**Floor-standing vacuum and inert-gas box furnace, 1400 °C**

**Who needs it and why**
- Materials laboratories and small ceramics and powder-metal shops sinter, anneal and degas parts that oxidise in air.

**What it must do**
- Take loads up to 30 kg and 360 wide x 350 deep x 350 mm high.
- Work at 1300 °C and reach 1400 °C. Heat an empty chamber at 5 °C a minute.
- Heat under nitrogen or argon, from -0.7 to +0.1 bar gauge. Full vacuum is needed only to change the atmosphere.
- Refill with gas in 10 minutes or less.
- Carry full atmospheric pressure at 1.5 times under yield.

**Safety and use**
- One person opens, loads and closes it without tools.
- Heating is impossible until the closure is fastened. It stops on over-temperature or loss of cooling.
- Outer surfaces within reach stay below 50 °C at full temperature.
- Worn heating elements are changed on site by hand, without lifting gear.

**Size and mass**
- Shut, over all fittings: 1150 wide, 1050 deep, 1800 mm high.
- 650 kg at most with its load. It rolls on a level floor and then stands firm.

**What it connects to**
- 380 V across two phases, with neutral and earth, fused at 50 A. Cable 4 x 16 mm², 26 mm outside.
- Chilled water, 4 l/min at 2 bar, and gas, both in 8 mm tube. Pump hose 12 mm.
- Standard 96 x 96 controller (IEC 61554) and 22 mm operators (IEC 60947-5-1).

**Volume and maker**
- 60 a year.
- A furnace builder with welding, machining, sheet-metal, painting and electrical shops. Its suppliers cover castings, forgings, mouldings, springs, glass, refractories, rubber and controls.

---

**What the load and the vacuum ask for**

A load of 360 x 350 x 350 needs a mouth and hearth somewhat larger. I take a mouth of 440 x 400, a chamber 500 wide, 400 high and 475 deep, and a silicon carbide hearth of 400 x 465 x 12. The thermocouple reaches 62 in from the back wall, which leaves 408 of hearth in front of it.

The door carries one of the largest forces. Inside its seal lie 678 x 652 mm, so vacuum presses it shut with 0.1 x 678 x 652 = 44 kN. At the relief valve's 0.2 bar it is pushed open with 8.8 kN.

**Hot retort or cold vessel**

A sealed metal retort with heaters outside keeps the chamber clean, but nickel alloys have no useful strength at 1400 °C. So the steel stays cool, and lining and heaters stand inside it.

A round vessel carries pressure best. Round a lining of 690 x 612, though, it needs a bore of 922. With the same air gaps, and valves on its flank, the furnace would be about 1230 wide against 1150 allowed. I choose a box of 6.35 mm S355 plate.

Plain, its back would reach about 0.308 x 0.1 x 696² / 6.35² = 370 MPa at the edges, above yield. Bars of 25 x 20 at a pitch of 160 therefore girdle back and sides. Each carries 16 N/mm over 714. Even with free ends that is 1.02 kN m on a section of 4.86 cm³, or 210 MPa.

**Lining and heat**

Insulating brick would weigh about 110 kg (0.14 m³ at 800 kg/m³). At 5 °C a minute, with half the rise on average, it would swallow some 4.6 kW. Ceramic fibre board is far lighter: 50 of 1600 °C board backed by 50 of 1260 °C board on sides, roof and floor. The back has 50 and 25 of board and a squeezed blanket, which presses the lining on to the mouth.

I estimate 5.6 kW to hold 1400 °C. A supply of 12 kW leaves 6.4 kW for heating up. Resistance wire has no margin at this temperature. Molybdenum disilicide has so low a resistance that it wants a transformer. Ten silicon carbide rods of 0.7 Ω in series make 7 Ω and give 12 kW at √(12000/7) = 41 A. A thyristor pair holds them to that on 380 V, without a transformer. Their surface load is 12000 / (10 x π x 2.5 x 40) = 3.8 W/cm².

Lying across, rods 800 long would not fit a vessel 714 wide. Standing, five a side, they use height that is free. Each hangs on an alumina pin, so it can grow downward. Covered ports in the lid reach the upper ends, and covered wells under the floor the lower ones. A rod then lifts out with the lid in place.

**Two doors, two seats**

One rigid door cannot seat on both fibre and rubber, since whichever touches first holds the other off. An inner door carries a bevelled fibre plug, held by a toggle latch. The outer door does the sealing.

Its hollow silicone seal stands in a groove and is squeezed by 2 in 10. Over 2.7 m at 0.5 N/mm that takes 1.35 kN. A ring of many bolts is slow to work and unnecessary, as the atmosphere does the clamping. Two M10 swing bolts with handwheels seat the seal. With the two hinges they share the 8.8 kN of overpressure, 2.2 kN each. The hinge eyes are slotted to give 1 of play, so vacuum can seat the door on its flange and not on its pins.

Four mitred bars with a water channel form the flange. A groove cut across the mitres could leak, so a jointless ring, 12 thick, carries it.

**Keeping the outside cool**

Two fans under the vessel blow air round it and over both sides of the heat shields behind the panels. At their rated 640 m³/h the air takes 214 W per degree, so 5.6 kW warms it by 26 °C; resistance in the cabinet will raise that. The switchgear stands below, in the incoming air.

**Getting a large lid into a small frame**

The frame is welded from 35 x 35 x 2 tube. Its top opening is 790 x 680. The lid and the vessel's rim are 776 x 694, so neither can be lowered through it level. A larger frame would cost floor space all its life. I bolt on the top rear rail after vessel and lid have been craned in.

**Making sixty a year**

Press tools do not pay at this number. Covers are laser cut and folded from 1.52 mm sheet. Holes of 8.5 for M5, in the covers or in the frame's front tabs, let each screw shift 1.75 to suit the welded frame. Vessel plates are laser cut and bars sawn. Sealing faces are machined after welding, so their plates start thicker. Fibre boards are sawn and routed, with stepped joints that block straight paths for radiation. Small ceramics are pressed or extruded, then fired.

Bought are rods, hearth, seals, valves, instruments, switchgear, fans, latch and castors.

**What may switch the heat on**

A switch at the hinge and one beside the lower clamp lie in series. The second closes only within 1.5 of the flange, which needs the lower clamp tightened, or vacuum. The same chain holds a separate temperature limiter, cut-outs for water and fan failure, an overcurrent relay and a vacuum switch. The last keeps the rods dead below -0.8 bar, where thin gas could flash over.

**Order of assembly**

1. Weld and coat the frame; fit castors.
2. Weld, machine and leak test the vessel; crane it in and bolt it down.
3. Fit mouth, caged lining, feedthroughs and rods.
4. Close the wells, set down the lid, bolt on the rear rail.
5. Fit fans, switchgear, front panels and doors.
6. Wire, pipe, close the covers and test.

**Check against the brief**

- **Load space:** met; hearth 400 wide, 408 clear depth, mouth 400 high. The 30 kg on the fibre floor is to be tested hot.
- **1400 °C and 5 °C a minute:** to be tested; the 5.6 kW is an estimate.
- **Atmosphere:** pressures met by the switch and relief settings, -0.8 and +0.2 bar. Nitrogen at 1400 °C is missed: it attacks silicon carbide rods above about 1370 °C, and they run hotter than the chamber. Would argon alone do for the buyer above 1300 °C? That the rods stay under 1370 °C in nitrogen up to there is to be tested.
- **Refill:** not shown for argon. The space inside is 370 l at most, with nothing taken off for the lining, and at the flowmeter's full 40 l/min takes 9.3 minutes. If the scale is for air, though, full scale passes only 40 / √1.38 = 34 l/min of argon, which takes 10.9. The meter's maker must confirm the scale, or a larger meter be fitted.
- **1.5 under yield:** to be tested. The back's bars have 1.6; door, lid and floor need a proof test.
- **One person, no tools:** to be tested on the first door.
- **Heating interlocks:** missed in two cases: the lower clamp alone can close the switch while the upper one is loose, and vacuum can draw an unclamped door on to its seat and close the switch, which opens again as gas is let in. Each clamp must get a switch, in series, that only its own tightened handwheel closes and that stays closed when vacuum draws the door slightly away from the handwheel; that costs more wiring on the door. The other interlocks are to be tripped on test.
- **Below 50 °C:** missed. I estimate 56 to 58 °C on the roof and above the door. Stronger fans must bring this down; their flow has to be worked out against the cabinet's resistance, and they will be louder. The strip above the door lies close to the vessel and gets little of their air, so what they do there is to be measured. The door's uncovered edge is to be measured, as are the vacuum and exhaust valves, which short steel pipes join to the vessel.
- **Rods changed by hand:** met, but they need about 2.15 m of headroom.
- **Size:** met; 1020 x 943 x 1617, with the vacuum valve's lever outward and the feet screwed down.
- **Mass:** estimated at 500 to 555 kg empty, so at most 585 kg loaded; to be weighed.
- **Rolling and standing:** met by four castors with screw feet, rated 300 kg each; two would carry the 585 kg. The open door, some 60 kg half a metre ahead of the front feet, tips with 0.3 kN m, and the rest holds it with about 1 kN m.
- **Connections:** met; 42 A with the controls, on a 50 A supply, a gland for 19 to 28 mm cable, push-in fittings for 8 and 12 mm, and cut-outs of 92.3 square and 22.4 round. The water flow is to be tested.
- **Sixty a year:** suits these processes; not costed.

Two trade-offs remain. The upper right panel comes off only after the ball valve. Rods also age: 380 V still gives 12 kW at 1.7 times their first resistance, and less beyond that.

The model that follows does not yet have the clamp switches or the stronger fans. Both hold up its release, as do the buyer's answer on nitrogen and the flowmeter's scale.

design.py (build123d, millimetres) builds the pieces and their assembly, and ends with product, the parts list, where each made piece names the folder of its shop programs. Its other words: bodies: what moves as one, the first standing still; joins: how the copies of a body hold; joints: a tree, each at 0 in the pose drawn; stops: copies that meet at the end of a range; couples: gears, screws, belts and cables; followers: pushed along until they touch; springs: their two ends; cables: drawn only; order: each copy with the way it comes from, and how far; show: about six seconds of the product at work; yearly: how many are made in a year; spec: the ratings, loads, sizes and flows of such a product; drives: what moves each axis; tools: tool points with their payload; unit: two parts of one bought reducer or screw; harnesses: wires and cables with their ends, holds and runs, cut to length. Part 1 of 9:

FILE: design.py
"""Vacuum and inert-gas box furnace, 1400 C. x right, y rearward from the frame's front, z up from the floor."""

import math

from build123d import *


# Stock sheet and plate
THIN_SHEET, SHEET, STOUT_SHEET, TAB_T = 0.91, 1.52, 1.9, 3.04
WALL, PLATE_10, PLATE_13, PLATE_16, PLATE_19 = 6.35, 9.53, 12.7, 15.88, 19.05
CLEAR = {3: 3.4, 4: 4.5, 5: 5.5, 6: 6.6, 8: 9, 10: 11}  # clearance holes, ISO 273
PITCH = {3: 0.5, 4: 0.7, 5: 0.8, 6: 1, 8: 1.25, 10: 1.5}  # coarse threads, ISO 261
G1_8, G1_2, G1 = (9.728, 0.907), (20.955, 1.814), (33.249, 2.309)  # pipe threads, ISO 228: diameter, pitch
PIPE_TAPER, R1_2_GAUGE, R1_GAUGE = 16, 8.2, 10.4  # the pipes' ISO 7 ends wedge tight on PTFE tape: taper 1 in 16, gauge lengths
CLINCH_HOLE, STANDOFF_HOLE = {3: 4.2, 4: 5.4, 5: 6.4}, {3: 4.2}
TAPPING, TAPPING_CLEAR, TAPPING_PILOT = (3.5, 6.6, 2.9), 3.8, 2.8  # pan-head tapping screw: thread, head and its height; the holes
TAPPED, THREAD_RUN_OUT = {4: 14, 6: 14, 8: 19, 10: 24}, 4  # depths of blind threads
EDGE, WELD_CHAMFER = 0.5, 1.5  # chamfers on turned pieces
BUTTON_HEAD = {3: (5.7, 1.65, 2), 4: (7.6, 2.2, 2.5), 5: (9.5, 2.75, 3), 6: (10.5, 3.3, 4)}  # ISO 7380: diameter, height, key
CAP_HEAD = {3: (5.5, 3, 2.5), 4: (7, 4, 3), 5: (8.5, 5, 4), 6: (10, 6, 5), 8: (13, 8, 6)}  # ISO 4762
COUNTERSINK = {3: 6.72}  # ISO 10642
HEX_HEAD = {6: (10, 4), 8: (13, 5.3), 10: (16, 6.4)}  # ISO 4017: flats, height
NUT = {4: (7, 3.2), 6: (10, 5.2), 8: (13, 6.8)}  # ISO 4032
WASHER = {6: (12, 6.4, 1.6), 8: (16, 8.4, 1.6), 10: (20, 10.5, 2)}  # ISO 7089
CLINCH_BODY, CLINCH_SHANK = {3: (6.3, 1.5), 4: (7.9, 2), 5: (8.7, 2)}, 0.9
LOCK_WASHER, LOCK_TEETH = {6: (11, 6.4, 0.7)}, 8  # DIN 6797 A, pressed flat
CONTACT_WASHER = (16, 5.3, 2)  # serrated, and stout enough to bridge a floating hole; drawn smooth
E_CLIP = {6: (5, 11, 0.7), 8: (6, 12, 0.7), 12: (9, 18.5, 1.1)}  # DIN 6799 by pin: groove, outside, thickness
PIN_PLAY, CLIP_PLAY = 0.06, 0.05  # off the pin; on the groove's width

# Frame
WIDTH, DEPTH = 860, 750
BASE_Z, MID_Z, TOP_Z = 80, 554, 1480  # underside, top of the middle rails, top
TUBE, TUBE_R = 35, 3
TUBE_WALL = 2
BAY_W, BAY_D = WIDTH - 2 * TUBE, DEPTH - 2 * TUBE
LOW_BAY, HIGH_BAY = (BASE_Z + TUBE, MID_Z - TUBE), (MID_Z, TOP_Z - TUBE)
BEARER_X, FOOT_YS, SLEEVE_D = 330, (100, 600), 18  # the vessel's bearers and feet
HANGER_D, HANGER_L, HANGER_TAPPED, HANGER_SPAN = 16, 38, 19, 380  # the partition hangs from the bearers
PAD = (92, 66, 12)
POST_PLUG, RAIL_BOLT_EDGE, RAIL_KEY_HOLE = TUBE - 2 * TUBE_WALL - 0.2, 10.5, 14  # the top rear rail is bolted on over the craned vessel
RAIL_BOLTS_AT = [(side * (BAY_W / 2 + RAIL_BOLT_EDGE), RAIL_BOLT_EDGE - TUBE / 2) for side in (-1, 1)]
POST_PLUG_HOLE = (RAIL_BOLT_EDGE - TUBE / 2,) * 2
CORNER_TAB, CORNER_TAB_END, STANDOFF_L = 40, 8, 13
STANDOFF_D, STANDOFF_PILOT = 16, (8, 2)  # wide, so that it bears all round a floating hole
FRONT_TAB, FRONT_TAB_END, FRONT_SCREW_Y = (42, 18), 10, 47
PAN_FOLD = 25
LEDGE, LEDGE_REACH = (20, 3), 12  # closes the gap round the partition, so that the fans draw no hot air back

# Castors with a levelling foot on the fork
CASTOR_H = BASE_Z - PAD[2]
CASTOR_PLATE, CASTOR_HOLES = (90, 64, 4), (70, 44)
CASTOR_RACE_D, CASTOR_RACE_H, CASTOR_T, KING_PIN = 58, 7, 4, 14
WHEEL_D, WHEEL_W, WHEEL_TRAIL, AXLE_D = 50, 38, 18, 10
LEVELLER_X, LEVELLER_D, LEVELLER_M = 46, 48, 14
LEVELLER_TRAVEL = (-6, 5)  # from level with the wheel: down to carry and level the furnace, up to roll it
LEVELLER_BOSS, LEVELLER_THREAD = (35, 46), (16, 53)  # from and to, above the floor
LEVELLER_PITCH, FORK_HEAD, FORK_Z = 2, 40, CASTOR_H - CASTOR_PLATE[2] - CASTOR_RACE_H
CASTOR_TURNS = (55, 120, 62, 55)  # front left, rear left, front right, rear right

# Panels
PANEL_GAP, PANEL_SCREW = 2, 17
FLOAT_HOLE, FOLD_SHIM = 8.5, 2  # holes for M5, and shims beside the front trays, take up the welded frame's +-3
PANEL_FOLD, FRONT_FOLD = 14, 57
SLOT, SLOT_PITCH, SIDE_SLOTS = (38, 6), 69, 9
REAR_SLOTS = 10
HIGH_ROWS, LOW_ROWS = (51, 71), (24, 44)  # rows of slots, from the bay's upper and lower edge
FRONT_W = BAY_W - 2 * (SHEET + FOLD_SHIM)
FRONT_Z, FASCIA_Z, GRILLE_Z = (117, 515), (556, 1363), (1365, 1443)
FRONT_SCREWS, FASCIA_SCREWS, GRILLE_SCREWS = (180, 452), (630, 1250), (1380, 1402)  # heights
GRILLE_SLOT, GRILLE_PITCH, GRILLE_SLOTS = (38, 7), 15, 49
FASCIA_GAP = 1.5
FASCIA_TAPE, FASCIA_TAPE_FOLD = (760, 43, 3), 12  # keeps the lid's heat off the strip above the door
RECESS, RECESS_Z, RECESS_ANGLE = (384, 137), 368, (15, 3)
CONTROL_PLATE, CONTROL_SCREW_PITCH = (414, 171), 170
CONTROL_Y = SHEET + RECESS_ANGLE[0]
CONTROLLER_AT, LAMP_AT = (-106, 2), (117, 30)  # from the middle of the recess
STOP_AT, START_AT, SELECTOR_AT = (78, -30), (117, -30), (156, -30)
METER_CUTOUT = 92.3  # IEC 61554, 96 x 96
DEVICE_HOLE, DEVICE_NOTCH = 22.4, (3.2, 24.2)  # IEC 60947-5-1
FLOWMETER_X, FLOWMETER_Z, FLOWMETER_PORTS = 298, 370, 82
FLOWMETER, FLOWMETER_STUD, FLOWMETER_KNOB, FLOWMETER_CAP = (25, 108, 24), 14, (22, 10), (17, 4)
FLOAT_D, NEEDLE_D, NEEDLE_L, NEEDLE_PITCH, TICKS, TICK_PITCH = 8, 7, 18, 0.5, 10, 5.5
FLOAT_RISE = (TICKS - 1) * TICK_PITCH
WATER_Y, WATER_ZS = 122, (247, 382)
BREAKER_Y, BREAKER_Z, BREAKER_PROUD = 580, 246, 3
BREAKER_COVER, BREAKER_COVER_AT = (80, 56, 3), (586, 301)
BREAKER_HATCH, BREAKER_COVER_SCREWS = (56, 40), 68
ENTRY, ENTRY_Y, ENTRY_Z, ENTRY_GAP = (110, 150), DEPTH - TUBE_R, 340, 3  # a fixed plate in a notch of the rear panel
ENTRY_X = (BAY_W - ENTRY[0]) / 2
GLAND_AT, GAS_UNION_AT = (350, 380), (310, 295)  # x and z on the rear
ROOF_OPENING, ROOF_OPENING_X, PIPE_COVER_LAP = (130, 72), -35, 16  # the roof lifts over the gate valve once two half covers are off
PIPE_COVER_SCREWS = [(ROOF_OPENING_X + side * ROOF_OPENING[0] / 2, (ROOF_OPENING[1] + PIPE_COVER_LAP) / 2) for side in (-1, 1)]

# Heat shields: the inner skin of the upper bay, with the fans' air on both its sides
SIDE_SHIELD, REAR_SHIELD, ROOF_SHIELD = (640, 720), (750, 720), (700, 590)
SHIELD_GAP, SHIELD_FOLD, SHIELD_SCREW, PROBE_SLOT = 16, 12, 100, (160, 60)
WELD_BUSH, WELD_BUSH_FLANGE = (8, 9), (18, 1)  # diameter and depth of the M5 thread; its round base

# Lining
CHAMBER_W, CHAMBER_H = 500, 400
CHAMBER_Y = (85, 560)
BOARD, REBATE, DECK_CHAMFER = 50, 10, 2  # a hot face of prefired 1600 C board, as are mouth and plug, and a backup layer of 1260 C board
LAP, LAP_PLAY, GASKET_T, BACK_BOARD = 20, 1, 4, 25  # the backup boards lap over a spigot on the mouth and press on a gasket
HEARTH = (400, 465, 12)
KERB, HEARTH_PLAY = 6, 2  # a kerb on either side keeps the hearth 10 off the live rods
MOUTH_W, MOUTH_FLARE, MOUTH_BEVEL = 440, 19, 23
COLLAR, COLLAR_Y, COLLAR_GAP = (550, 532), -3, 1
MOUTH_BAR, MOUTH_DEEP = 2 * BOARD + HEARTH[2] + SHEET, CHAMBER_Y[0] - COLLAR_Y
CHAMBER_D = CHAMBER_Y[1] - CHAMBER_Y[0]
ROOM_H = CHAMBER_H + HEARTH[2]
LINING_H, LINING_D = ROOM_H + 4 * BOARD, LAP + CHAMBER_D + BOARD + BACK_BOARD
HOT_W, HOT_D = CHAMBER_W + 2 * BOARD, CHAMBER_D + BOARD
LINING_FRONT, MOUTH_SPIGOT = CHAMBER_Y[0] - LAP, (HOT_W - 2 * LAP_PLAY, CHAMBER_H + 2 * (BOARD - LAP_PLAY))
LINING_Y, HOT_Y = LINING_FRONT + LINING_D / 2, CHAMBER_Y[0] + HOT_D / 2
DECK_W, STRAP_GROOVE = 690, (44, 4)  # the cage is let into the lining: its screws pass the vessel's walls with 5.5 a side
CAGE_FOLD, CAGE_PLAY, CAGE_SLOT, STRAP_W, STRAP_PITCH, STRAP_SCREW, STRAP_EYE = 30, 0.5, 64, 40, 220, 18, 40
CAGE = (DECK_W + 2 * (CAGE_PLAY + SHEET), LINING_D + CAGE_PLAY + SHEET)
CAGE_Y, STRAP_SPAN = LINING_FRONT + CAGE[1] / 2, LINING_H + 2 * (SHEET - STRAP_SCREW)
FLUE_Y, FLUE_D = DEPTH / 2, 20
GAS_GROOVE = (430, 16, 6)  # leads the purge out from under the hearth

# Vessel
VESSEL_W, VESSEL_D, VESSEL_H = 714, 656, 696
VESSEL_FOOT = (35, 50, 40)
VESSEL_Y, VESSEL_Z = 3, MID_Z + VESSEL_FOOT[2]  # front face, underside
VESSEL_X, VESSEL_BACK, VESSEL_TOP = VESSEL_W / 2 + WALL, VESSEL_Y + VESSEL_D + 2 * WALL, VESSEL_Z + VESSEL_H
VESSEL_MID_Y, VESSEL_MID_Z = (VESSEL_Y + VESSEL_BACK) / 2, VESSEL_Z + VESSEL_H / 2
APRON = 34  # the front plate reaches down behind the flange
RIB, RIB_ZS, SIDE_RIB_L = (25, 20), (700, 860, 1020, 1180), 687
OPENING_R = 5
FLOOR_RIB, FLOOR_RIB_X = (12, 590, 35), 60
LID, LID_LAND, LID_EDGE, LID_BOLTS, LID_TAPPED = (776, 694), 31, 11, (7, 6), 14
LID_RIB, LID_RIB_PITCH, LID_RIBS, SLING_HOLE, SLING_SPAN = (640, 50, 16), 180, 2, 14, 480
LID_Y = VESSEL_Y + LID[1] / 2
LID_T, LID_RIM_T, WELL_RIM_T = 8, 18, 12  # faced after welding; lid and covers are bolted down metal to metal
PORT_RIM_T, PORT_TAPPED = 15, 13  # a port in the lid over each row of rods, with the same cover as the well under it
CORD, CORD_GROOVE, CORD_WALL, CORD_R = 5, (6.6, 3.8), 3.5, 10  # their seals, inside the bolts: squeezed 24%, the groove 78% full
LID_Z = VESSEL_TOP + LID_RIM_T
WELL, WELL_Y, WELL_WALL, WELL_LAND, WELL_EDGE, WELL_BOLTS = (80, 480, 88), 330, 8, 26, 9, (2, 6)
WELL_PLATE = (WELL[0] + 2 * WELL_LAND, WELL[1] + 2 * WELL_LAND)
WELL_RIB = (WELL_WALL, 70, 35)  # carries a well's inner wall on across the floor
WELL_Z, WELL_MID_Z = VESSEL_Z - WELL[2] - WELL_RIM_T, VESSEL_Z - WELL[2] / 2
SMALL_SOCKET, SOCKET, BIG_SOCKET = (16, 45, 12, 7, 14), (30, 24, 22, 16, 19), (45, 28, 34, 25, 24)  # outside, length, spigot, bore, tapped hole
SWITCH_SOCKET = (SMALL_SOCKET[0], 20, *SMALL_SOCKET[2:])
SPIGOT_L, SMALL_THREAD_L, THREAD_L, BIG_THREAD_L = 6, 10, 14, 17
RELIEF, RELIEF_AT, PORT_HEX = (24, 52), (0, 520), (27, 10)
RELIEF_INLET, RELIEF_BORE, RELIEF_SEAT, RELIEF_OUTLET, RELIEF_CAP = 12, 19, 14, 8, (22, 6, 8)  # the cap's flats, height and thread
POPPET, POPPET_STEM, POPPET_LIFT, RELIEF_SPRING = (15, 4), (5, 38), 3, (10, 0.6)  # the spring presses with 2.3 N
RELIEF_SPRING_Z = (RELIEF_SEAT + POPPET[1], RELIEF[1] - RELIEF_CAP[2])
BONDED_SEAL = (28.6, 21.5, 2.3)  # G1/2
LINING_Z = VESSEL_Z + WALL + SHEET
LINING_MID_Z = LINING_Z + LINING_H / 2
AXIS_Z = LINING_Z + 2 * BOARD + HEARTH[2] + CHAMBER_H / 2  # middle of mouth, flange and doors
MOUTH_REBATE = VESSEL_Y + WALL - COLLAR_Y  # the front plate lies in it
PACKING_T = VESSEL_BACK - WALL - LINING_FRONT - CAGE[1]  # a 38 blanket, drawn squeezed

# Flange and front plate
FLANGE, FLANGE_BAR, FLANGE_Y = (716, 690), 35, -54
FLANGE_T = VESSEL_Y - FLANGE_Y
FLANGE_FACE_T = 12  # one jointless ring carries the seal groove, so that no mitre leads water or air to it
FLANGE_BAR_T = FLANGE_T - FLANGE_FACE_T
SEAL, SEAL_INSET, SEAL_R = (8, 10), 19, 9  # section; its inner edge from the flange's rim
SEAL_GROOVE, SEAL_BORE = (11, 7.5), 4  # the seal is hollow: 0.5 N a millimetre squeezes it by 2
GROOVE_INSET = SEAL_INSET + (SEAL_GROOVE[0] - SEAL[0]) / 2
GROOVE_R = SEAL_R + SEAL_INSET - GROOVE_INSET
WATERWAY, WATERWAY_INSET, WATER_PORT_X, WATER_PORT_DROP = (16, 12), 25, 20, 337  # for a chiller's inhibited water
WATER_SPUR = 8  # leads down to a port that stands a spanner's room under the vessel's floor
SLIT = (18, 2)
CUT_OUT_AT, SENSOR_BOSS, SENSOR_TAPPED = (85, 577), (16, 14), 10  # stops the heating if the flange's water fails
CUT_OUT, CUT_OUT_HEX, CUT_OUT_STUD, CUT_OUT_TAB, CUT_OUT_TAB_PITCH = (15, 15), (17, 4), 6, (0.5, 4.8, 8), 9
WELL_CUT_OUT_AT = (165, 555)  # y and z on the right well; stops the heating if the fans fail
VACUUM_SWITCH, VACUUM_SWITCH_HEX, VACUUM_SWITCH_X = (26, 32), (22, 8), 95  # keeps the rods dead in thin gas, which would flash over

# Heaters
ROD_D, ROD_X, ROD_Y, ROD_PITCH, RODS = 25, 225, 126, 91, 5
ROD_L, ROD_HOT, ROD_BORE, ROD_HOLE = 800, CHAMBER_H, 14, 36  # the holes leave room for camber and for the boards' shrinkage
ROD_YS = [ROD_Y + k * ROD_PITCH for k in range(RODS)]
ROD_COLLAR, ROD_SPIGOT, ROD_COLLAR_BORE = (54, 12), (44, 7), 34  # low, so that the rod's end radiates to the cooled steel
ROD_PACKING_T = 13  # a soft ring under each collar shuts the hole against radiation
ROD_PIN, ROD_PIN_HOLE, ROD_PIN_SEAT = (5, 44), 5.4, (46, 6)  # a rod hangs on a pin that lies captive in its upper collar
ROD_PIN_RISE = LINING_H / 2 + ROD_COLLAR[1] - ROD_PIN_SEAT[1] + ROD_PIN[0] / 2
WELL_LINER = (76, 470, 6)
SADDLE, SADDLE_GROOVE, SADDLE_PLAY = (260, 30, 75), 6.35, 1
BRAID_W, BRAID_T, CLIP_T, CLIP_MOUTH, CLIP_EAR = 20, 1.5, 0.8, 120, 6
BRAID_TIP, BRAID_BOW = 22, 20  # its middle from the rod's tip; the bow gives it 5 of slack
BRAID_RISE = ROD_L / 2 - BRAID_TIP
SADDLE_SEAT = BRAID_RISE - (BRAID_W + LINING_H) / 2
TAIL_L, FEED_HOLE, FEED_D, FEED_T, FEED_M, FEED_BORE = 48, 14, 32, 8, 8, 8.4  # power feedthroughs; alumina leads their heat into the well's wall
FEED_COLLAR, FEED_ENDS, FEED_RING, FEED_GROOVE = (27, 5), (16, 48), (19, 2.5), (3.3, 1.9)
FEED_THREAD_L, FEED_RELIEF = 26, (6.2, 2)  # the long end's thread; the short end's relief
FEED_THREADS = ((FEED_THREAD_L - FEED_ENDS[1], -FEED_ENDS[1]), (FEED_COLLAR[1] + FEED_RELIEF[1], FEED_COLLAR[1] + FEED_ENDS[0]))
FEED_SPIGOT, FEED_RECESS = (13.6, WELL_WALL + 4), 5  # the inner bush sleeves the stud through the wall and on into the outer one
SPRING_WASHER, LUG_T = (18, 8.4, 2), 1  # a cable lug's palm; DIN 6796 under 4 kN (6 N m), drawn flat
FEED_Y, FEED_Z = ROD_YS[-1] + TAIL_L, LINING_MID_Z - BRAID_RISE
TAIL_X = ROD_X - WELL[0] / 2 + FEED_T + WASHER[FEED_M][2] + SPRING_WASHER[2] + NUT[FEED_M][1]
PROBE_Z, PROBE_D, PROBE_L = 980, 14, 200
PROBE_HEAD, PROBE_POSTS = (36, 14), (8, 6, 7)  # the terminals' pitch, diameter and height

# Outer door
DOOR_Y, DOOR_T, DOOR_BORDER, DOOR_CORNER = FLANGE_Y - 0.5, 2 * PLATE_10, 40, 2
DOOR_FIELD = (FLANGE[0] - 2 * DOOR_BORDER, FLANGE[1] - 2 * DOOR_BORDER)
DOOR_RIB, DOOR_RIB_ZS = (12, 8), (-156, -108, 108, 156)
DOOR_PIVOT, DOOR_OPEN = (-374, -84), 98
DOOR_STOP, HINGE_Z, HINGE_R, HINGE_H, HINGE_PIN = 110, 200, 14, 50, 12
HINGE_WEB, HINGE_SLOT, HINGE_SCREW_YS, HINGE_SCREW_SPAN = 22, 21.5, (-34, -17), 28
HINGE_FOOT, HINGE_RAMP, HINGE_COUNTERBORE, PIN_FLOAT = (-50, -6), 8, (15, 9), 0.2
ARM_END, ARM_TAPER, HEEL_W, THRUST_WASHER = 300, 70, 8, (24, 12.2, 2)
ARM_SEAT = DOOR_Y - DOOR_T - DOOR_PIVOT[1]
CAM_R, CAM_TOP, CAM_TAIL = 21, 19.8, 56  # the top leaves the plunger more travel than the door can float
CAM_THROW, CAM_TURN = 11, 77  # an eccentric ramp of 26 degrees: the plunger is out with the door shut, and 2 in at 11 degrees
SWITCH, SWITCH_Y, SWITCH_SCREW_Y, SWITCH_SCREWS, PLUNGER_D = (45, 30, 16), -56, -36, 20, 8
SWITCH_PAD, PLUNGER_L, PLUNGER_TRAVEL, PLUNGER_ROLLER_W = (30, 30, 8), 14, 5, 4
SEAT_SWITCH, SEAT_SWITCH_X, SEAT_EDGE = (45, 30, 14), 270, 5.5  # on the door's outside by the lower clamp; its pin feels the flange outside the seal
SEAT_PIN, SEAT_HOLE, SEAT_PROUD, SEAT_SOCKET = 4, 5, 3.5, 12  # it makes at 2 of travel: only clamps that squeeze the seal by 1 bring it there
SEAT_PIN_AT = (SEAT_SWITCH_X, SEAT_EDGE - FLANGE[1] / 2)
SEAT_MIDDLE = (SEAT_EDGE - SEAT_SWITCH[0] / 2, SEAT_SWITCH[1] / 2 - SEAT_EDGE)  # of its case, from the pin
SEAT_SCREWS = [(SEAT_MIDDLE[0] + side * SWITCH_SCREWS / 2, SEAT_SWITCH[1] - 2 * SEAT_EDGE) for side in (-1, 1)]
JAMB_CLIP_Y, JAMB_CLIP_DROPS, SEAT_CLIP_XS = -28, (110, 280), (-280, -130, 20, 170)  # the clips of its cable
GAUGE_X, GAUGE_SOCKET, GAUGE_BORE = -220, (16, 11.5), 4.5
GAUGE_SEAL = (14.7, 10.4, 1.5)  # bonded seal G1/8, under the gauge's faced shoulder
KEEPER, KEEPER_TIP, KEEPER_SLOT = (30, 42), 32, 11
HINGE_FLOAT = 1  # the arms' eyes are slotted, so that vacuum seats the door on the flange and not on its pins
ARM_HOLES = ((60, 0), (580, 0))  # the screws that hold an arm while its eye is milled
DOOR_GUARD, DOOR_GUARD_GAP, DOOR_GUARD_FOLD, DOOR_GUARD_SCREWS = (620, 600), 30, 24, (560, 270, 2, 3)
DOOR_GUARD_ROWS, DOOR_GUARD_SLOTS = (250, 270), 7
HANDLE_X, HANDLE_SPAN, HANDLE_D, HANDLE_RISE, HANDLE_BEND = 210, 160, 18, 41, 22
HANDLE_BUSHES = 40  # a bush on either side of each foot leads the hand's pull into the door
DOOR_LUG, DOOR_LUG_Z, SHACKLE_HOLE = (50, 15, 13), 255, 11  # foot, rise, radius

# Swing clamps
CLAMP_Z, CLAMP_Y, CLAMP_RISE, CLAMP_PIN = 281, -24, 15, 8
CLAMP_X = FLANGE[0] / 2 + CLAMP_RISE
CLEVIS, CLEVIS_EARS, CLEVIS_R, CLEVIS_SCREWS = (30, 56, 5), 30, 10, 43
EYE_D, EYE_W, BOLT_M, BOLT_PITCH, BOLT_L = 18, 12, 10, 1.5, 80
BOLT_BACK = 10  # degrees rearward from x
BOLT_SWING = (-107.6, 13)  # from the clevis to the post
HANDWHEEL_D, HANDWHEEL_RIM, HANDWHEEL_SPOKE, HANDWHEEL_HUB, HANDWHEEL_AT = 70, 8, (8, 5), (22, 22), 64

# Inner door
INNER, INNER_LIP, INNER_WINDOW_R = (570, 550, 48), 15, 4
INNER_WINDOW = (INNER[0] - 2 * INNER_LIP, INNER[1] - 2 * INNER_LIP)
INNER_PIVOT, INNER_OPEN = (-310, -31), 89
INNER_STOP = 95.1  # its hinge stile meets the flange
INNER_PIVOT_DEEP = COLLAR_Y - INNER_PIVOT[1]
PLUG, PLUG_H, PLUG_TAPER = (470, 434), 18, 41
PLUG_GAP = 10  # room for the screws and the stiles
PLUG_BOARD, PLUG_LAND = (INNER[0] - 2 * PLUG_GAP, INNER[1] - 2 * PLUG_GAP), (INNER_WINDOW[0] - 1, INNER_WINDOW[1] - 1)
INNER_SCREW_DEEP, INNER_SCREW_SPAN = 40, 450
INNER_HINGE_ZS, INNER_HINGE_H, INNER_HINGE_R, INNER_PIN = (168, -231), 25, 6, 6
INNER_FOOT, INNER_FOOT_SHIFT, INNER_FOOT_SCREW = (33, INNER_HINGE_H, 10), 3.5, 12.5  # the last two from the pivot
INNER_RISE, LEAF_RISE = VESSEL_Y - INNER_PIVOT[1], -INNER[0] / 2 - INNER_PIVOT[0]
LEAF, LEAF_EYE, LEAF_SCREWS = (14, 44, 5), 9, 30
LEAF_PLAY = 2  # above each eye, for the hot door to grow into
STILE_T, LATCH_STILE_T = WALL, TAB_T  # two bars close the tray's ends; the thick one carries the leaves and bears on the stop
TRAY_T, STILE_PROUD = STOUT_SHEET, 1.5  # the tray's sheet; the hinge stile's land for the weld
LATCH_DEEP, LATCH_W, LATCH_T, LATCH_TAIL, LATCH_EAR = 24, 21, 1.2, 23, 3.5
LATCH_PIVOT, LOOP_PIVOT, LOOP_NECK, LOOP_END, LOOP_W, LOOP_WIRE = 8.5, (-9, 6.5), 5, 24, 25, 3
LATCH_SCREW_X, LATCH_SCREWS = 8, 15
LEVER_THROW, LOOP_THROW, LOOP_CLEAR = 65, 85, 20  # degrees
CATCH, CATCH_X, CATCH_SCREW_X, HOOK = (22, 23, 2), 292, 6.5, (6, 8)

# Valves
VACUUM_Y, VACUUM_Z, VACUUM_PIPE_L, VACUUM_PIPE, VACUUM_HOLE = 123, 742, 102, (21.3, 3.2), 32  # DN15: outside, wall
BALL_VALVE_L, BALL_VALVE_DEEP, BALL_VALVE_AF, BALL_VALVE_BORE = 52, 12, 25, 14
BALL_VALVE_D, BALL_VALVE_NECK, BALL_D, BALL_STEM = 30, 24, 21, 8
LEVER_H, LEVER_REACH, LEVER_W, LEVER_T, LEVER_BENDS = 41, 86, 14, 2, (11, 24)
BALL_VALVE_X = VESSEL_X + SOCKET[1] - THREAD_L + VACUUM_PIPE_L - BALL_VALVE_DEEP + BALL_VALVE_L / 2
EXHAUST_PIPE_L, EXHAUST_PIPE, EXHAUST_HOLE = 244, (33.7, 3.2), 40  # DN25: outside, wall
GATE_VALVE_L, GATE_VALVE_DEEP, GATE_VALVE_AF, GATE_BORE = 50, 14, 38, 18
GATE_NECK, GATE_NECK_D, GATE = (38, 46, 56), 30, (21, 9)  # ends of neck, bonnet and gland; the disc
GATE_WHEEL = (14, 6, 9, 6)  # hub, rim, thickness, lobes
GATE_SQUARE, GATE_COLLAR = 5.5, (12, 3)  # on the stem
GATE_LIFT, GATE_STEM, GATE_PITCH, GATE_WHEEL_D, GATE_WHEEL_AT = 21, 7, 3, 58, 80
EXHAUST_PIPE_Z = LID_Z + LID_T + BIG_SOCKET[1] - BIG_THREAD_L
GATE_VALVE_Z = EXHAUST_PIPE_Z + EXHAUST_PIPE_L - GATE_VALVE_DEEP + GATE_VALVE_L / 2
UNION_HEX, COLLET = (19, 5), (3, 4)  # flats, height; a release collar's wall and height
HOSE_D, PUMP_HOSE_D, UNION_M, UNION_OUT, UNION_IN, FITTING_H, HOSE_IN = 8, 12, 16, 13, 26, 16, 14
GAS_VALVE_AT, VALVE_PLATE_W, GAS_VALVE_HOLE = (400, 393), 80, 44  # y and z on the left; it shuts the vessel off from flowmeter and supply
GAS_VALVE_BODY, GAS_VALVE_PORTS, GAS_VALVE_NECK, GAS_VALVE_WAY = (22, 44, 34), 24, 8, 4
GAS_BALL, GAS_BALL_DEEP, GAS_BALL_BORE, GAS_STEM, GAS_WING, GAS_WING_Z = 11, 12, 2.5, 6, (36, 7, 13), 17
GAS_STEM_SQUARE, GAS_VALVE_BACK = (4, 4, 8), -TAB_T - GAS_VALVE_BODY[2]

# Electrics in the lower bay
PARTITION, PARTITION_FOLD = (776, 670), 36
PARTITION_Z = LOW_BAY[1] - HANGER_L - SHEET
FAN_X, FAN_Y = 76, 275
WELL_OPENING, FEED_OPENING = (140, 540), (65, 110)  # under a well's cover, and beside it under the feedthrough
HATCH_LAP, HATCH_FAN_LAP, HATCH_STEP_Y = 14, 3, 50  # the lap is narrow beside the fan
WELL_HATCH_SCREWS = ((77, -240), (77, 0), (77, 240), (-50, -277), (-77, 80), (-142, 240))  # outward and rearward from the well's middle
HAND_HOLE, HAND_HOLE_Y = (180, 85), 100  # under the water fittings and the vessel's switches
GROMMETS = ((-WATER_PORT_X, 178), (WATER_PORT_X, 178), (0, FLUE_Y), (-55, 500), (55, 500))  # water twice, gas, power twice
GROMMETS += ((45, 640), (0, 680), (-364, 100), (128, 90))  # vessel's earth, thermocouple, door switch, vessel's switches
VESSEL_STUD_AT = (110, 585)
GROMMET, SMALL_GROMMET, GROMMET_LIP = (25, 19, 30), (12, 8, 17), 2.2  # hole, bore, flange
MOUNT, MOUNT_Y, MOUNT_FOLD, MOUNT_SCREW_PITCH = (560, 340), 470, 50, 240
BRACKET, BRACKET_SCREW_PITCH, FOOT_SCREW = (110, 220), 60, 30
PAN_Z = BASE_Z + STOUT_SHEET
DIN_RAIL = (35, 27, 7.5, 1)  # IEC 60715: over the flanges, over the hat, height, wall
RAIL_L, RAIL_AT, RAIL_SCREWS, SHORT_RAIL_L, SHORT_RAIL_SCREWS = 310, (-85, 10), 296, 90, 76
END_SCREW_L, END_TAPPED = 30, 9
DEVICE_LIP, CLAMP_DROP = 5.5, 14  # how far a rail device reaches behind the rail's face; its wire entries, under the shoulders
BREAKER = (53.4, 85, 68, 45, 44, 3)  # width, height, depth, height of the nose, depth of the shoulders, poles
CONTROL_BREAKER, CONTACTOR, FUSE_HOLDER, LIMITER = (35.6, 85, 68, 45, 44, 2), (55, 110, 112, 66, 78, 5), (26.5, 96, 70, 45, 46, 1), (45, 85, 68, 45, 44, 4)
TERMINAL = (47.7, 42, 33, 31.5)
EARTH_BLOCK, NEUTRAL_BLOCK, LIVE_BLOCK, DOOR_BLOCK = (30.6, *TERMINAL, 3), (24.8, *TERMINAL, 4), (31, *TERMINAL, 5), (18.6, *TERMINAL, 3)
END_STOP = (8, 45, 30, 20, 22, 0)
DEVICE_HOOK, DEVICE_LATCH, DEVICE_SCREW, POLE_SEAM = 1.5, (10, 4, 2.5), 4, 0.6  # the latch's tab; how deep the clamp screws lie
ARMATURE, DIAL, RESET, FUSE_GRIP = (22, 12, 3), (22, 4), (7, 2), (18, 10, 6)  # on the noses of contactor, limiter and fuse holder
TOGGLE, TOGGLE_AT, TOGGLE_THROW, TOGGLE_CHEEK = (14, 18, 7), (0, -10, 65), 70, 2.5  # drum, reach, thickness
BRACKET_X = WIDTH / 2 + BREAKER_PROUD - BREAKER[2] - DIN_RAIL[2]
SINK, SINK_AT, SINK_BASE, SINK_FIN, SINK_FINS, SINK_FOOT = (120, 150, 60), (175, 70), 12, 3, 10, (16, 4)
SINK_SCREWS = (SINK[0] + SINK_FOOT[0], 110)
THYRISTOR, THYRISTOR_SCREWS, THYRISTOR_FOOT = (93, 21, 30), 80, 6
POST_PITCH, POST_D, POST_H, POST_TAPPED, LINK_W, LINK_T = 20, 10, 4, 10, 12, SHEET  # the module's main terminals
GATE_TAB, GATE_TAB_PITCH, GATE_TAB_Y = (2.8, 0.8, 8), 5.5, -32
TRIGGER, TRIGGER_AT, TRIGGER_SCREWS, TRIGGER_STANDOFF = (130, 120, 1.6), (175, -85), (120, 80), 12
TRIGGER_HOLE, TRIGGER_CORNER, TRIGGER_SHIFT = 3.2, 2, 15  # the board's middle lies above that of its screws
CT, CT_WINDOW, CT_FOOT, CT_SCREWS, CT_TERMINALS = (36, 42, 22), 16, (14, 68), 56, (-10, 15)  # current transformer round the heater lead
EARTH_AT, STUD_L, STUD_FLANGE = (40, -76), 16, (13, 1.5)  # the first on the control plate
DUCT, DUCT_WALL, DUCT_SLOT, DUCT_PITCH, DUCT_LIP = (25, 40), 1.5, 8, 20, 4
LEVEL_DUCT_L, RISER_L, DUCT_AT, DUCT_SCREW = 320, 180, (-110, RAIL_AT[1]), 50
TIE_MOUNT, TIE_BRIDGE, TIE_SLOT = (19, 19, 1.5), (9, 9, 4.6), (4, 1.6)
TIE_EYE, TIE_PITCH, TIE_FOLD, TIE_SCREW = (7, 3), 10, 24, 15  # pairs of slots for cable ties; the screwed fold
TIE_RAIL, TIE_RAIL_X, TIE_RAIL_YS, TIE_RAIL_SCREWS, TIE_EYES = (250, 44), -115, (-127, 145), 200, 23  # below and above the ducts
HOSE_BRACKET, HOSE_BRACKET_X, HOSE_BRACKET_YS, HOSE_BRACKET_SCREWS = (50, 255), 314, (WATER_Y, 265), 30
HOSE_BRACKET_Z = PARTITION_Z - HOSE_BRACKET[1] / 2  # they hang from the partition
P_CLIP, P_CLIP_REACH, PROBE_CLIP_D, DOOR_CLIP_D = (12, 1.2), 9, 11, 6.2  # band; from the stud to the loop
SUPPLY_D, PAIR_D, DOOR_CABLE_D, TRUNK_D, POWER_D, FEEDER_D = 26, 5.5, 6, 11.5, 7.8, 16
FEEDER_Y, BOND_X, PAN_STUD_Y, FAN_LOOM_Y, SIGNAL_X, DEMAND_X = 570, 210, 690, 425, -200, -85  # lines that the wiring follows
LANE_X = 356  # looms pass the hatches on the partition's rim
PLATE_LOOM_X, PLATE_LOOM_ZS, GATE_TIE_XS, GAS_TIE_XS = 192, (302, 374), (26, 48), (170, 50, -70, -190)

# Temperature controller
CONTROLLER_FRONT, CONTROLLER_BEVEL = (96, 96, 8), 1.5
WINDOW, WINDOW_Y = (83, 61, 0.6), 12.5
KEY, KEY_Y, KEY_PITCH, KEYS = (16, 10, 0.6), -34, 20, 4
DIGIT_ROWS, DIGITS, DIGIT_T = ((20, 23.5), (15, 0.5)), 4, 0.2  # height and place: measured value, set value
CONTROLLER_BODY, CONTROLLER_BAY, CONTROLLER_ROWS, CONTROLLER_PITCH = (91.4, 91.4, 80), (10, 5), 10, 7.6  # with its terminal bays
CONTROLLER_COLLAR, CONTROLLER_TONGUE, CONTROLLER_BARB = (1.7, 10), (46, 1.4, 28), (0.5, 2)  # its clamp

# Push buttons, selector and lamp for 22 mm holes
BARREL_D, BARREL_KEY = 22, (3, 2.4, 1.6)
RING_NUT_D, RING_NUT_H, RING_NUT_GRIPS = 28.6, 5, 12
BEZEL, BEZEL_BEVEL, BUTTON_D, BUTTON_H, BUTTON_TRAVEL = (29, 9), 1, 26, 13, 4
SELECTOR_BEZEL, SELECTOR_DISC, SELECTOR_GRIP, SELECTOR_THROW = (30, 9), 23, (8, 27, 25), 90
BARREL_L, CARRIER, CARRIER_DEEP, CARRIER_BEAD = 18, (30, 40, 10), 14, (21, 1)  # the contact block's carrier clips on the barrel
CONTACT_BLOCK, CONTACT_SCREWS, CONTACT_ENTRY = (9.8, 38, 28), 28, (5, 8, 4)
BUTTON_BLOCK_X, CONTACT_DEEP = -10, CARRIER_DEEP + CARRIER[2] + CONTACT_BLOCK[2]
LAMP_COLLAR, LENS, LAMP_DEEP, LAMP_BAY, LAMP_SCREW = (29, 3), (27, 9), 42, (13.6, 9), (6.5, 3, 0.8)
CLAMP_HEAD = (5.6, 2.4, 0.8)  # a terminal screw's head: diameter, height, slot

# Compound gauge, -1 to +0.6 bar
GAUGE_D, GAUGE_DEEP, GAUGE_RING, GAUGE_WELL = 39, 26, (1, 6), (34, 5)
GAUGE_FLATS, GAUGE_RISE, GAUGE_BACK = 14, 26, 9.5  # the dial's middle over the shoulder; the case's back from the stem's axis
GAUGE_THREAD_L, GAUGE_TIP = 8, (4, 2)
GAUGE_BARS, GAUGE_SWEEP, GAUGE_SCALE_R, DIAL_T = (-1, 0.6), 270, 15.6, 0.5
GAUGE_TICKS = ((33, 1.2, 0.2), (9, 2.4, 0.5))  # number, length, width
GAUGE_PER_BAR, GAUGE_HAND = GAUGE_SWEEP / (GAUGE_BARS[1] - GAUGE_BARS[0]), (2, 14, 5)  # degrees; the hand's width, reach and tail

# Fans
FAN, FAN_FLANGE, FAN_CORNER, FAN_HOLES, FAN_HOLE, FAN_BORE = (150, 50), 5, 8, 122, 4.3, 145
FAN_HUB, FAN_STRUTS, FAN_STRUT, FAN_WIRE, FAN_TAIL = 72, 3, 5, 1.7, 12
FAN_EARTH = (-45, -68)
FAN_BLADES, BLADE_LEANS, BLADE_T, BLADE_GAP, ROTOR_Z = 5, (48, 28), 1.5, 1.5, (5.4, 48)  # leans at root and tip
GUARD_WIRE, GUARD_RINGS, GUARD_PITCH = 1.6, 9, 7.5  # a finger guard on each side

# Supply cable gland
GLAND_M, GLAND_THREAD_L, GLAND_FLATS, GLAND_BORE, GLAND_WASHER, GLAND_NUT = 40, 15, 46, 29, 1, (50, 8)
GLAND_NECK, GLAND_INSERT = 40, 34
GLAND_HEX_Z, GLAND_NECK_Z, GLAND_CONE, GLAND_H = 9.5, 27, (29, 38), 41  # heights over the plate

UPWARD, DOWNWARD = (Align.CENTER, Align.CENTER, Align.MIN), (Align.CENTER, Align.CENTER, Align.MAX)
RIGHT, LEFT, REAR, FRONT, UP, DOWN = (1, 0, 0), (-1, 0, 0), (0, 1, 0), (0, -1, 0), (0, 0, 1), (0, 0, -1)
SIDES = (-1, 1)


# ---------------------------------------------------------------- shared features


def facing(way, x=0, y=0, z=0):
    """A place whose z looks that way; on an upright face its y is up."""
    return Plane((x, y, z), x_dir=RIGHT if way[2] else (-way[1], way[0], 0), z_dir=way).location


def middle(span):
    return (span[0] + span[1]) / 2


def extent(span):
    return span[1] - span[0]


def grid(dx, dy, nx=2, ny=2):
    return [((i - (nx - 1) / 2) * dx, (j - (ny - 1) / 2) * dy) for i in range(nx) for j in range(ny)]


def bolt_ring(plate, edge, count):
    """Evenly spaced places round the rim of a rectangular plate."""
    w, h = plate[0] - 2 * edge, plate[1] - 2 * edge
    return [(x, y) for x, y in grid(w / (count[0] - 1), h / (count[1] - 1), *count) if abs(x) > w / 2 - 1 or abs(y) > h / 2 - 1]


def block(w, h, t):
    with BuildPart() as bar:
        Box(w, h, t, align=UPWARD)
    return bar.part


def ring(outside, bore, t):
    with BuildPart() as washer:
        Cylinder(outside / 2, t, align=UPWARD)
        Hole(bore / 2)
    return washer.part


def turned(*profile):
    """A solid of revolution about z through points (radius, z)."""
    with BuildPart() as piece:
        with BuildSketch(Plane.XZ):
            Polygon(*profile, align=None)
        revolve(axis=Axis.Z)
    return piece.part


def hexagon(flats, z0, z1, corners=6):
    with BuildPart() as prism:
        with BuildSketch(Plane.XY.offset(z0)):
            RegularPolygon(flats / 2, corners, major_radius=False)
        extrude(amount=z1 - z0)
        r, cut = 0.49 * flats, min(0.07 * flats, 0.3 * (z1 - z0))
        add(turned((0, z0), (r, z0), (1.25 * r, z0 + cut), (1.25 * r, z1 - cut), (r, z1), (0, z1)), mode=Mode.INTERSECT)
    return prism.part


def lug(foot, rise, r, wide, pin, screws, fork=None, shift=0):
    """A round-nosed lug on a screwed foot, its pin along y at that rise; fork: the gap's width and the height of its floor."""
    with BuildPart() as piece:
        with BuildSketch():
            with Locations((shift, 0)):
                RectangleRounded(*foot[:2], 1)
            with Locations(*screws[1]):
                Circle(CLEAR[screws[0]] / 2, mode=Mode.SUBTRACT)
        extrude(amount=foot[2])
        with BuildSketch(Plane.XZ):
            Rectangle(2 * r, rise, align=(Align.CENTER, Align.MIN))
            with Locations((0, rise)):
                Circle(r)
                Circle(pin / 2, mode=Mode.SUBTRACT)
        extrude(amount=wide / 2, both=True)
        if fork:
            with Locations((0, 0, fork[1])):
                Box(2 * r, fork[0], rise + r, align=UPWARD, mode=Mode.SUBTRACT)
    return piece.part


def band(w, h, radius, wide):
    """A rectangular ring round an opening w x h."""
    with BuildSketch() as strip:
        RectangleRounded(w + 2 * wide, h + 2 * wide, radius + wide)
        RectangleRounded(w, h, radius, mode=Mode.SUBTRACT)
    return strip.sketch


def tray(w, h, folds, t=SHEET):
    """Folded sheet with its face on z = 0 and folds (lower, right, upper, left) toward -z; inside radius t."""
    r = 2 * t
    low, right, high, left = (r if fold else 0 for fold in folds)
    flat_w, flat_h, x, y = w - left - right, h - low - high, (left - right) / 2, (low - high) / 2
    edges = (((x, -h / 2, 0), FRONT, flat_w), ((w / 2, y, 0), RIGHT, flat_h), ((x, h / 2, 0), REAR, flat_w), ((-w / 2, y, 0), LEFT, flat_h))
    with BuildPart() as sheet:
        with Locations((x, y)):
            Box(flat_w, flat_h, t, align=DOWNWARD)
        for fold, (at, out, long) in zip(folds, edges):
            if fold:
                with BuildSketch(Plane(at, x_dir=out, z_dir=(out[1], -out[0], 0))):
                    with BuildLine():
                        RadiusArc((-r, 0), (0, -r), r)
                        Polyline((0, -r), (0, -fold), (-t, -fold), (-t, -r))
                        RadiusArc((-t, -r), (-r, -t), -t)
                        Line((-r, -t), (-r, 0))
                    make_face()
                extrude(amount=long / 2, both=True)
    return sheet.part


# ---------------------------------------------------------------- frame


def tube(length, mitred=False):
    """Square tube along x; mitres leave the long side at -y."""
    with BuildPart() as member:
        with BuildSketch(Plane.YZ):
            RectangleRounded(TUBE, TUBE, TUBE_R)
            RectangleRounded(TUBE - 2 * TUBE_WALL, TUBE - 2 * TUBE_WALL, TUBE_R - TUBE_WALL, mode=Mode.SUBTRACT)
        extrude(amount=length / 2, both=True)
        if mitred:
            for side in SIDES:
                split(bisect_by=Plane((side * (length - TUBE) / 2, 0, 0), z_dir=(-side, -1, 0)))
    return member.part


def make_post():
    return tube(HIGH_BAY[1] - BASE_Z)


def make_cross_rail():
    return tube(BAY_W)


def make_side_rail():
    return tube(BAY_D)


def make_top_cross_rail():
    return tube(WIDTH, mitred=True)


def make_top_rear_rail():  # its bolts pass the upper wall and bear on the lower one
    with BuildPart() as rail:
        add(tube(WIDTH, mitred=True))
        with Locations(*[(x, y, TUBE / 2) for x, y in RAIL_BOLTS_AT]):
            Hole(CLEAR[8] / 2)
            Hole(RAIL_KEY_HOLE / 2, TUBE / 2)
    return rail.part


def make_post_plug():  # welded into the top of a rear post and ground flush
    with BuildPart() as plug:
        with BuildSketch():
            RectangleRounded(POST_PLUG, POST_PLUG, TUBE_R)
            with Locations(POST_PLUG_HOLE):
                Circle(8 / 2, mode=Mode.SUBTRACT)  # M8
        extrude(amount=-PLATE_13)
    return plug.part


def make_top_side_rail():
    return tube(DEPTH, mitred=True)


def make_bearer():
    with BuildPart() as bearer:
        add(tube(BAY_D))
        with Locations(*[(y - DEPTH / 2, 0) for y in FOOT_YS]):
            Hole(SLEEVE_D / 2)
    return bearer.part


def make_bearer_sleeve():  # takes the foot bolt's pull through the tube; welded in the chamfers and ground flush
    with BuildPart() as sleeve:
        Cylinder(SLEEVE_D / 2 - 0.1, TUBE, align=UPWARD)
        chamfer(sleeve.edges().filter_by(GeomType.CIRCLE), WELD_CHAMFER)
        Hole(CLEAR[10] / 2)
    return sleeve.part


def make_hanger():
    with BuildPart() as hanger:
        Cylinder(HANGER_D / 2, HANGER_L, align=UPWARD)
        Hole(6 / 2, HANGER_TAPPED)  # M6
    return hanger.part


def make_side_ledge():
    return block(BAY_D, *LEDGE)


def make_cross_ledge():
    return block(BAY_W - 2 * LEDGE_REACH, *LEDGE)


def make_castor_pad():
    with BuildPart() as pad:
        Box(*PAD, align=UPWARD)
        with GridLocations(*CASTOR_HOLES, 2, 2):
            Hole(8 / 2)  # M8
    return pad.part


def make_corner_tab():
    with BuildPart() as tab:
        with BuildSketch():
            Polygon((0, 0), (CORNER_TAB, 0), (CORNER_TAB, CORNER_TAB_END), (CORNER_TAB_END, CORNER_TAB), (0, CORNER_TAB), align=None)
            with Locations((PANEL_SCREW, PANEL_SCREW)):
                Circle(STANDOFF_PILOT[0] / 2 + 0.1, mode=Mode.SUBTRACT)
        extrude(amount=TAB_T)
    return tab.part


def make_panel_standoff():  # its pilot is plug-welded in the corner tab
    with BuildPart() as standoff:
        Cylinder(STANDOFF_D / 2, STANDOFF_L, align=UPWARD)
        Cylinder(STANDOFF_PILOT[0] / 2, STANDOFF_PILOT[1], align=DOWNWARD)
        with Locations((0, 0, STANDOFF_L)):
            Hole(5 / 2, WELD_BUSH[1])  # M5
    return standoff.part

def make_front_tab():
    with BuildPart() as tab:
        with BuildSketch():
            with Locations((FRONT_TAB_END - FRONT_TAB[0] / 2, 0)):
                RectangleRounded(*FRONT_TAB, 2)
            Circle(FLOAT_HOLE / 2, mode=Mode.SUBTRACT)
        extrude(amount=SHEET / 2, both=True)
    return tab.part


MOUNT_FEET = [(x, MOUNT_Y - FOOT_SCREW) for x, _ in grid(MOUNT_SCREW_PITCH, 0, 3, 1)]
BRACKET_FEET = [(BRACKET_X - FOOT_SCREW, BREAKER_Y + side * BRACKET_SCREW_PITCH / 2) for side in SIDES]


def make_floor_pan():  # its face looks down
    with BuildPart() as pan:
        add(tray(BAY_W, BAY_D, [PAN_FOLD] * 4, STOUT_SHEET))
        with Locations(*[(x, DEPTH / 2 - y) for x, y in MOUNT_FEET + BRACKET_FEET]):
            Hole(CLINCH_HOLE[5] / 2)
    return pan.part


HANGERS = [(x, DEPTH / 2 + y) for x, y in grid(2 * BEARER_X, HANGER_SPAN)]
HOLDER_FEET = [(HOSE_BRACKET_X + TIE_SCREW, y + side * HOSE_BRACKET_SCREWS / 2) for y in HOSE_BRACKET_YS for side in SIDES]
HOLDER_FEET += [(GROMMETS[3][0], GROMMETS[3][1] + side * CT_SCREWS / 2) for side in SIDES]

HAND_HATCH_SCREWS = grid(HAND_HOLE[0] + HATCH_LAP, 0, 2, 1)


def well_opening(lap=0):
    """Its origin is the well's middle, x outward and y rearward."""
    (w, d), (wing, wing_d) = WELL_OPENING, FEED_OPENING
    with BuildSketch() as opening:
        Rectangle(w + 2 * lap, d + 2 * lap)
        with Locations((-(w + wing) / 2, (d - wing_d) / 2)):
            Rectangle(wing + 2 * lap, wing_d + 2 * lap)
        if lap:
            with Locations((-w / 2 - HATCH_FAN_LAP, HATCH_STEP_Y)):
                Rectangle(lap, d, align=Align.MAX, mode=Mode.SUBTRACT)
        fillet(opening.vertices(), OPENING_R)
    return opening.sketch


def make_partition():  # its face looks down
    with BuildPart() as partition:
        add(tray(*PARTITION, [PARTITION_FOLD] * 4))
        with Locations(*[(x, DEPTH / 2 - y) for x, y in HANGERS]):
            Hole(CLEAR[6] / 2)
        with Locations(*[(x, DEPTH / 2 - y) for x, y in GROMMETS]):
            Hole(GROMMET[0] / 2)
        with Locations(*[(x, DEPTH / 2 - y) for x, y in HOLDER_FEET]):
            Hole(CLINCH_HOLE[4] / 2)
        with Locations(*[(side * FAN_X, DEPTH / 2 - FAN_Y) for side in SIDES]):
            Hole(FAN_BORE / 2)
            with GridLocations(FAN_HOLES, FAN_HOLES, 2, 2):
                Hole(CLINCH_HOLE[4] / 2)
        with BuildSketch(*[Plane((side * ROD_X, DEPTH / 2 - WELL_Y), (side, 0, 0), (0, 0, -side)) for side in SIDES]):
            add(well_opening())
            with Locations(*WELL_HATCH_SCREWS):
                Circle(CLINCH_HOLE[4] / 2)
        with BuildSketch(Pos(0, DEPTH / 2 - HAND_HOLE_Y)):
            RectangleRounded(*HAND_HOLE, OPENING_R)
            with Locations(*HAND_HATCH_SCREWS):
                Circle(CLINCH_HOLE[4] / 2)
        extrude(amount=SHEET, both=True, mode=Mode.SUBTRACT)
    return partition.part


def hatch(outline, screws):
    """Thick enough to carry the partition's middle, with the fans, on its lap."""
    with BuildPart() as cover:
        with BuildSketch():
            add(outline)
            with Locations(*screws):
                Circle(CLEAR[4] / 2, mode=Mode.SUBTRACT)
        extrude(amount=TAB_T / 2, both=True)
    return cover.part


def make_well_hatch():  # it slides out to the rear, and the well's cover after it
    return hatch(well_opening(HATCH_LAP), WELL_HATCH_SCREWS)


def make_hand_hatch():
    with BuildSketch() as outline:
        RectangleRounded(HAND_HOLE[0] + 2 * HATCH_LAP, HAND_HOLE[1] + 2 * HATCH_LAP, OPENING_R)
    return hatch(outline.sketch, HAND_HATCH_SCREWS)


# ---------------------------------------------------------------- panels


def cover_panel(w, h, slots=0, rows=()):
    """A shallow tray that fills a bay w x h, with a screw at each corner and rows of vent slots."""
    with BuildPart() as panel:
        add(tray(w - 2 * PANEL_GAP, h - 2 * PANEL_GAP, [PANEL_FOLD] * 4))
        with BuildSketch():
            with GridLocations(w - 2 * PANEL_SCREW, h - 2 * PANEL_SCREW, 2, 2):
                Circle(FLOAT_HOLE / 2)
            for row in rows:
                with GridLocations(SLOT_PITCH, h - 2 * row, slots, 2):
                    SlotOverall(*SLOT)
        extrude(amount=-SHEET, mode=Mode.SUBTRACT)
    return panel.part


def make_upper_left_panel():
    return cover_panel(BAY_D, extent(HIGH_BAY), SIDE_SLOTS, HIGH_ROWS)


def lower_side_panel():
    return cover_panel(BAY_D, extent(LOW_BAY), SIDE_SLOTS, LOW_ROWS)


def make_lower_left_panel():  # it comes off over the gas valve's handle
    with BuildPart() as panel:
        add(lower_side_panel())
        with Locations((DEPTH / 2 - GAS_VALVE_AT[0], GAS_VALVE_AT[1] - middle(LOW_BAY))):
            Hole(GAS_VALVE_HOLE / 2)
    return panel.part


def make_valve_plate():  # hangs from the middle rail behind the panel; its origin is the gas valve's axis
    with BuildPart() as plate:
        with BuildSketch():
            with Locations((0, -VALVE_PLATE_W / 2)):
                Rectangle(VALVE_PLATE_W, LOW_BAY[1] - GAS_VALVE_AT[1] + VALVE_PLATE_W / 2, align=(Align.CENTER, Align.MIN))
            fillet(vertices().group_by(Axis.Y)[0], OPENING_R)
            Circle(UNION_M / 2 + 0.25, mode=Mode.SUBTRACT)
        extrude(amount=-TAB_T)
    return plate.part


def make_upper_right_panel():
    with BuildPart() as panel:
        add(make_upper_left_panel())
        with Locations((VACUUM_Y - DEPTH / 2, VACUUM_Z - middle(HIGH_BAY))):
            Hole(VACUUM_HOLE / 2)
    return panel.part


def make_lower_right_panel():
    with BuildPart() as panel:
        add(lower_side_panel())
        with BuildSketch():
            with Locations((-DEPTH / 2, -middle(LOW_BAY))):
                with Locations(*[(WATER_Y, z) for z in WATER_ZS]):
                    Circle(UNION_M / 2 + 0.25)
                with Locations((BREAKER_Y, BREAKER_Z)):
                    Rectangle(BREAKER[0] + 2 * PANEL_GAP, BREAKER[3] + 2 * PANEL_GAP)
                with Locations(BREAKER_COVER_AT):
                    RectangleRounded(*BREAKER_HATCH, 3)
                    with GridLocations(BREAKER_COVER_SCREWS, 0, 2, 1):
                        Circle(CLINCH_HOLE[3] / 2)
        extrude(amount=-SHEET, mode=Mode.SUBTRACT)
    return panel.part


def make_breaker_cover():
    with BuildPart() as cover:
        with BuildSketch():
            RectangleRounded(*BREAKER_COVER[:2], 2)
        extrude(amount=BREAKER_COVER[2])
        with Locations(*[(x, y, BREAKER_COVER[2]) for x, y in grid(BREAKER_COVER_SCREWS, 0, 2, 1)]):
            CounterSinkHole(CLEAR[3] / 2, COUNTERSINK[3] / 2, counter_sink_angle=90)
    return cover.part


def make_upper_rear_panel():
    return cover_panel(BAY_W, extent(HIGH_BAY), REAR_SLOTS, HIGH_ROWS)
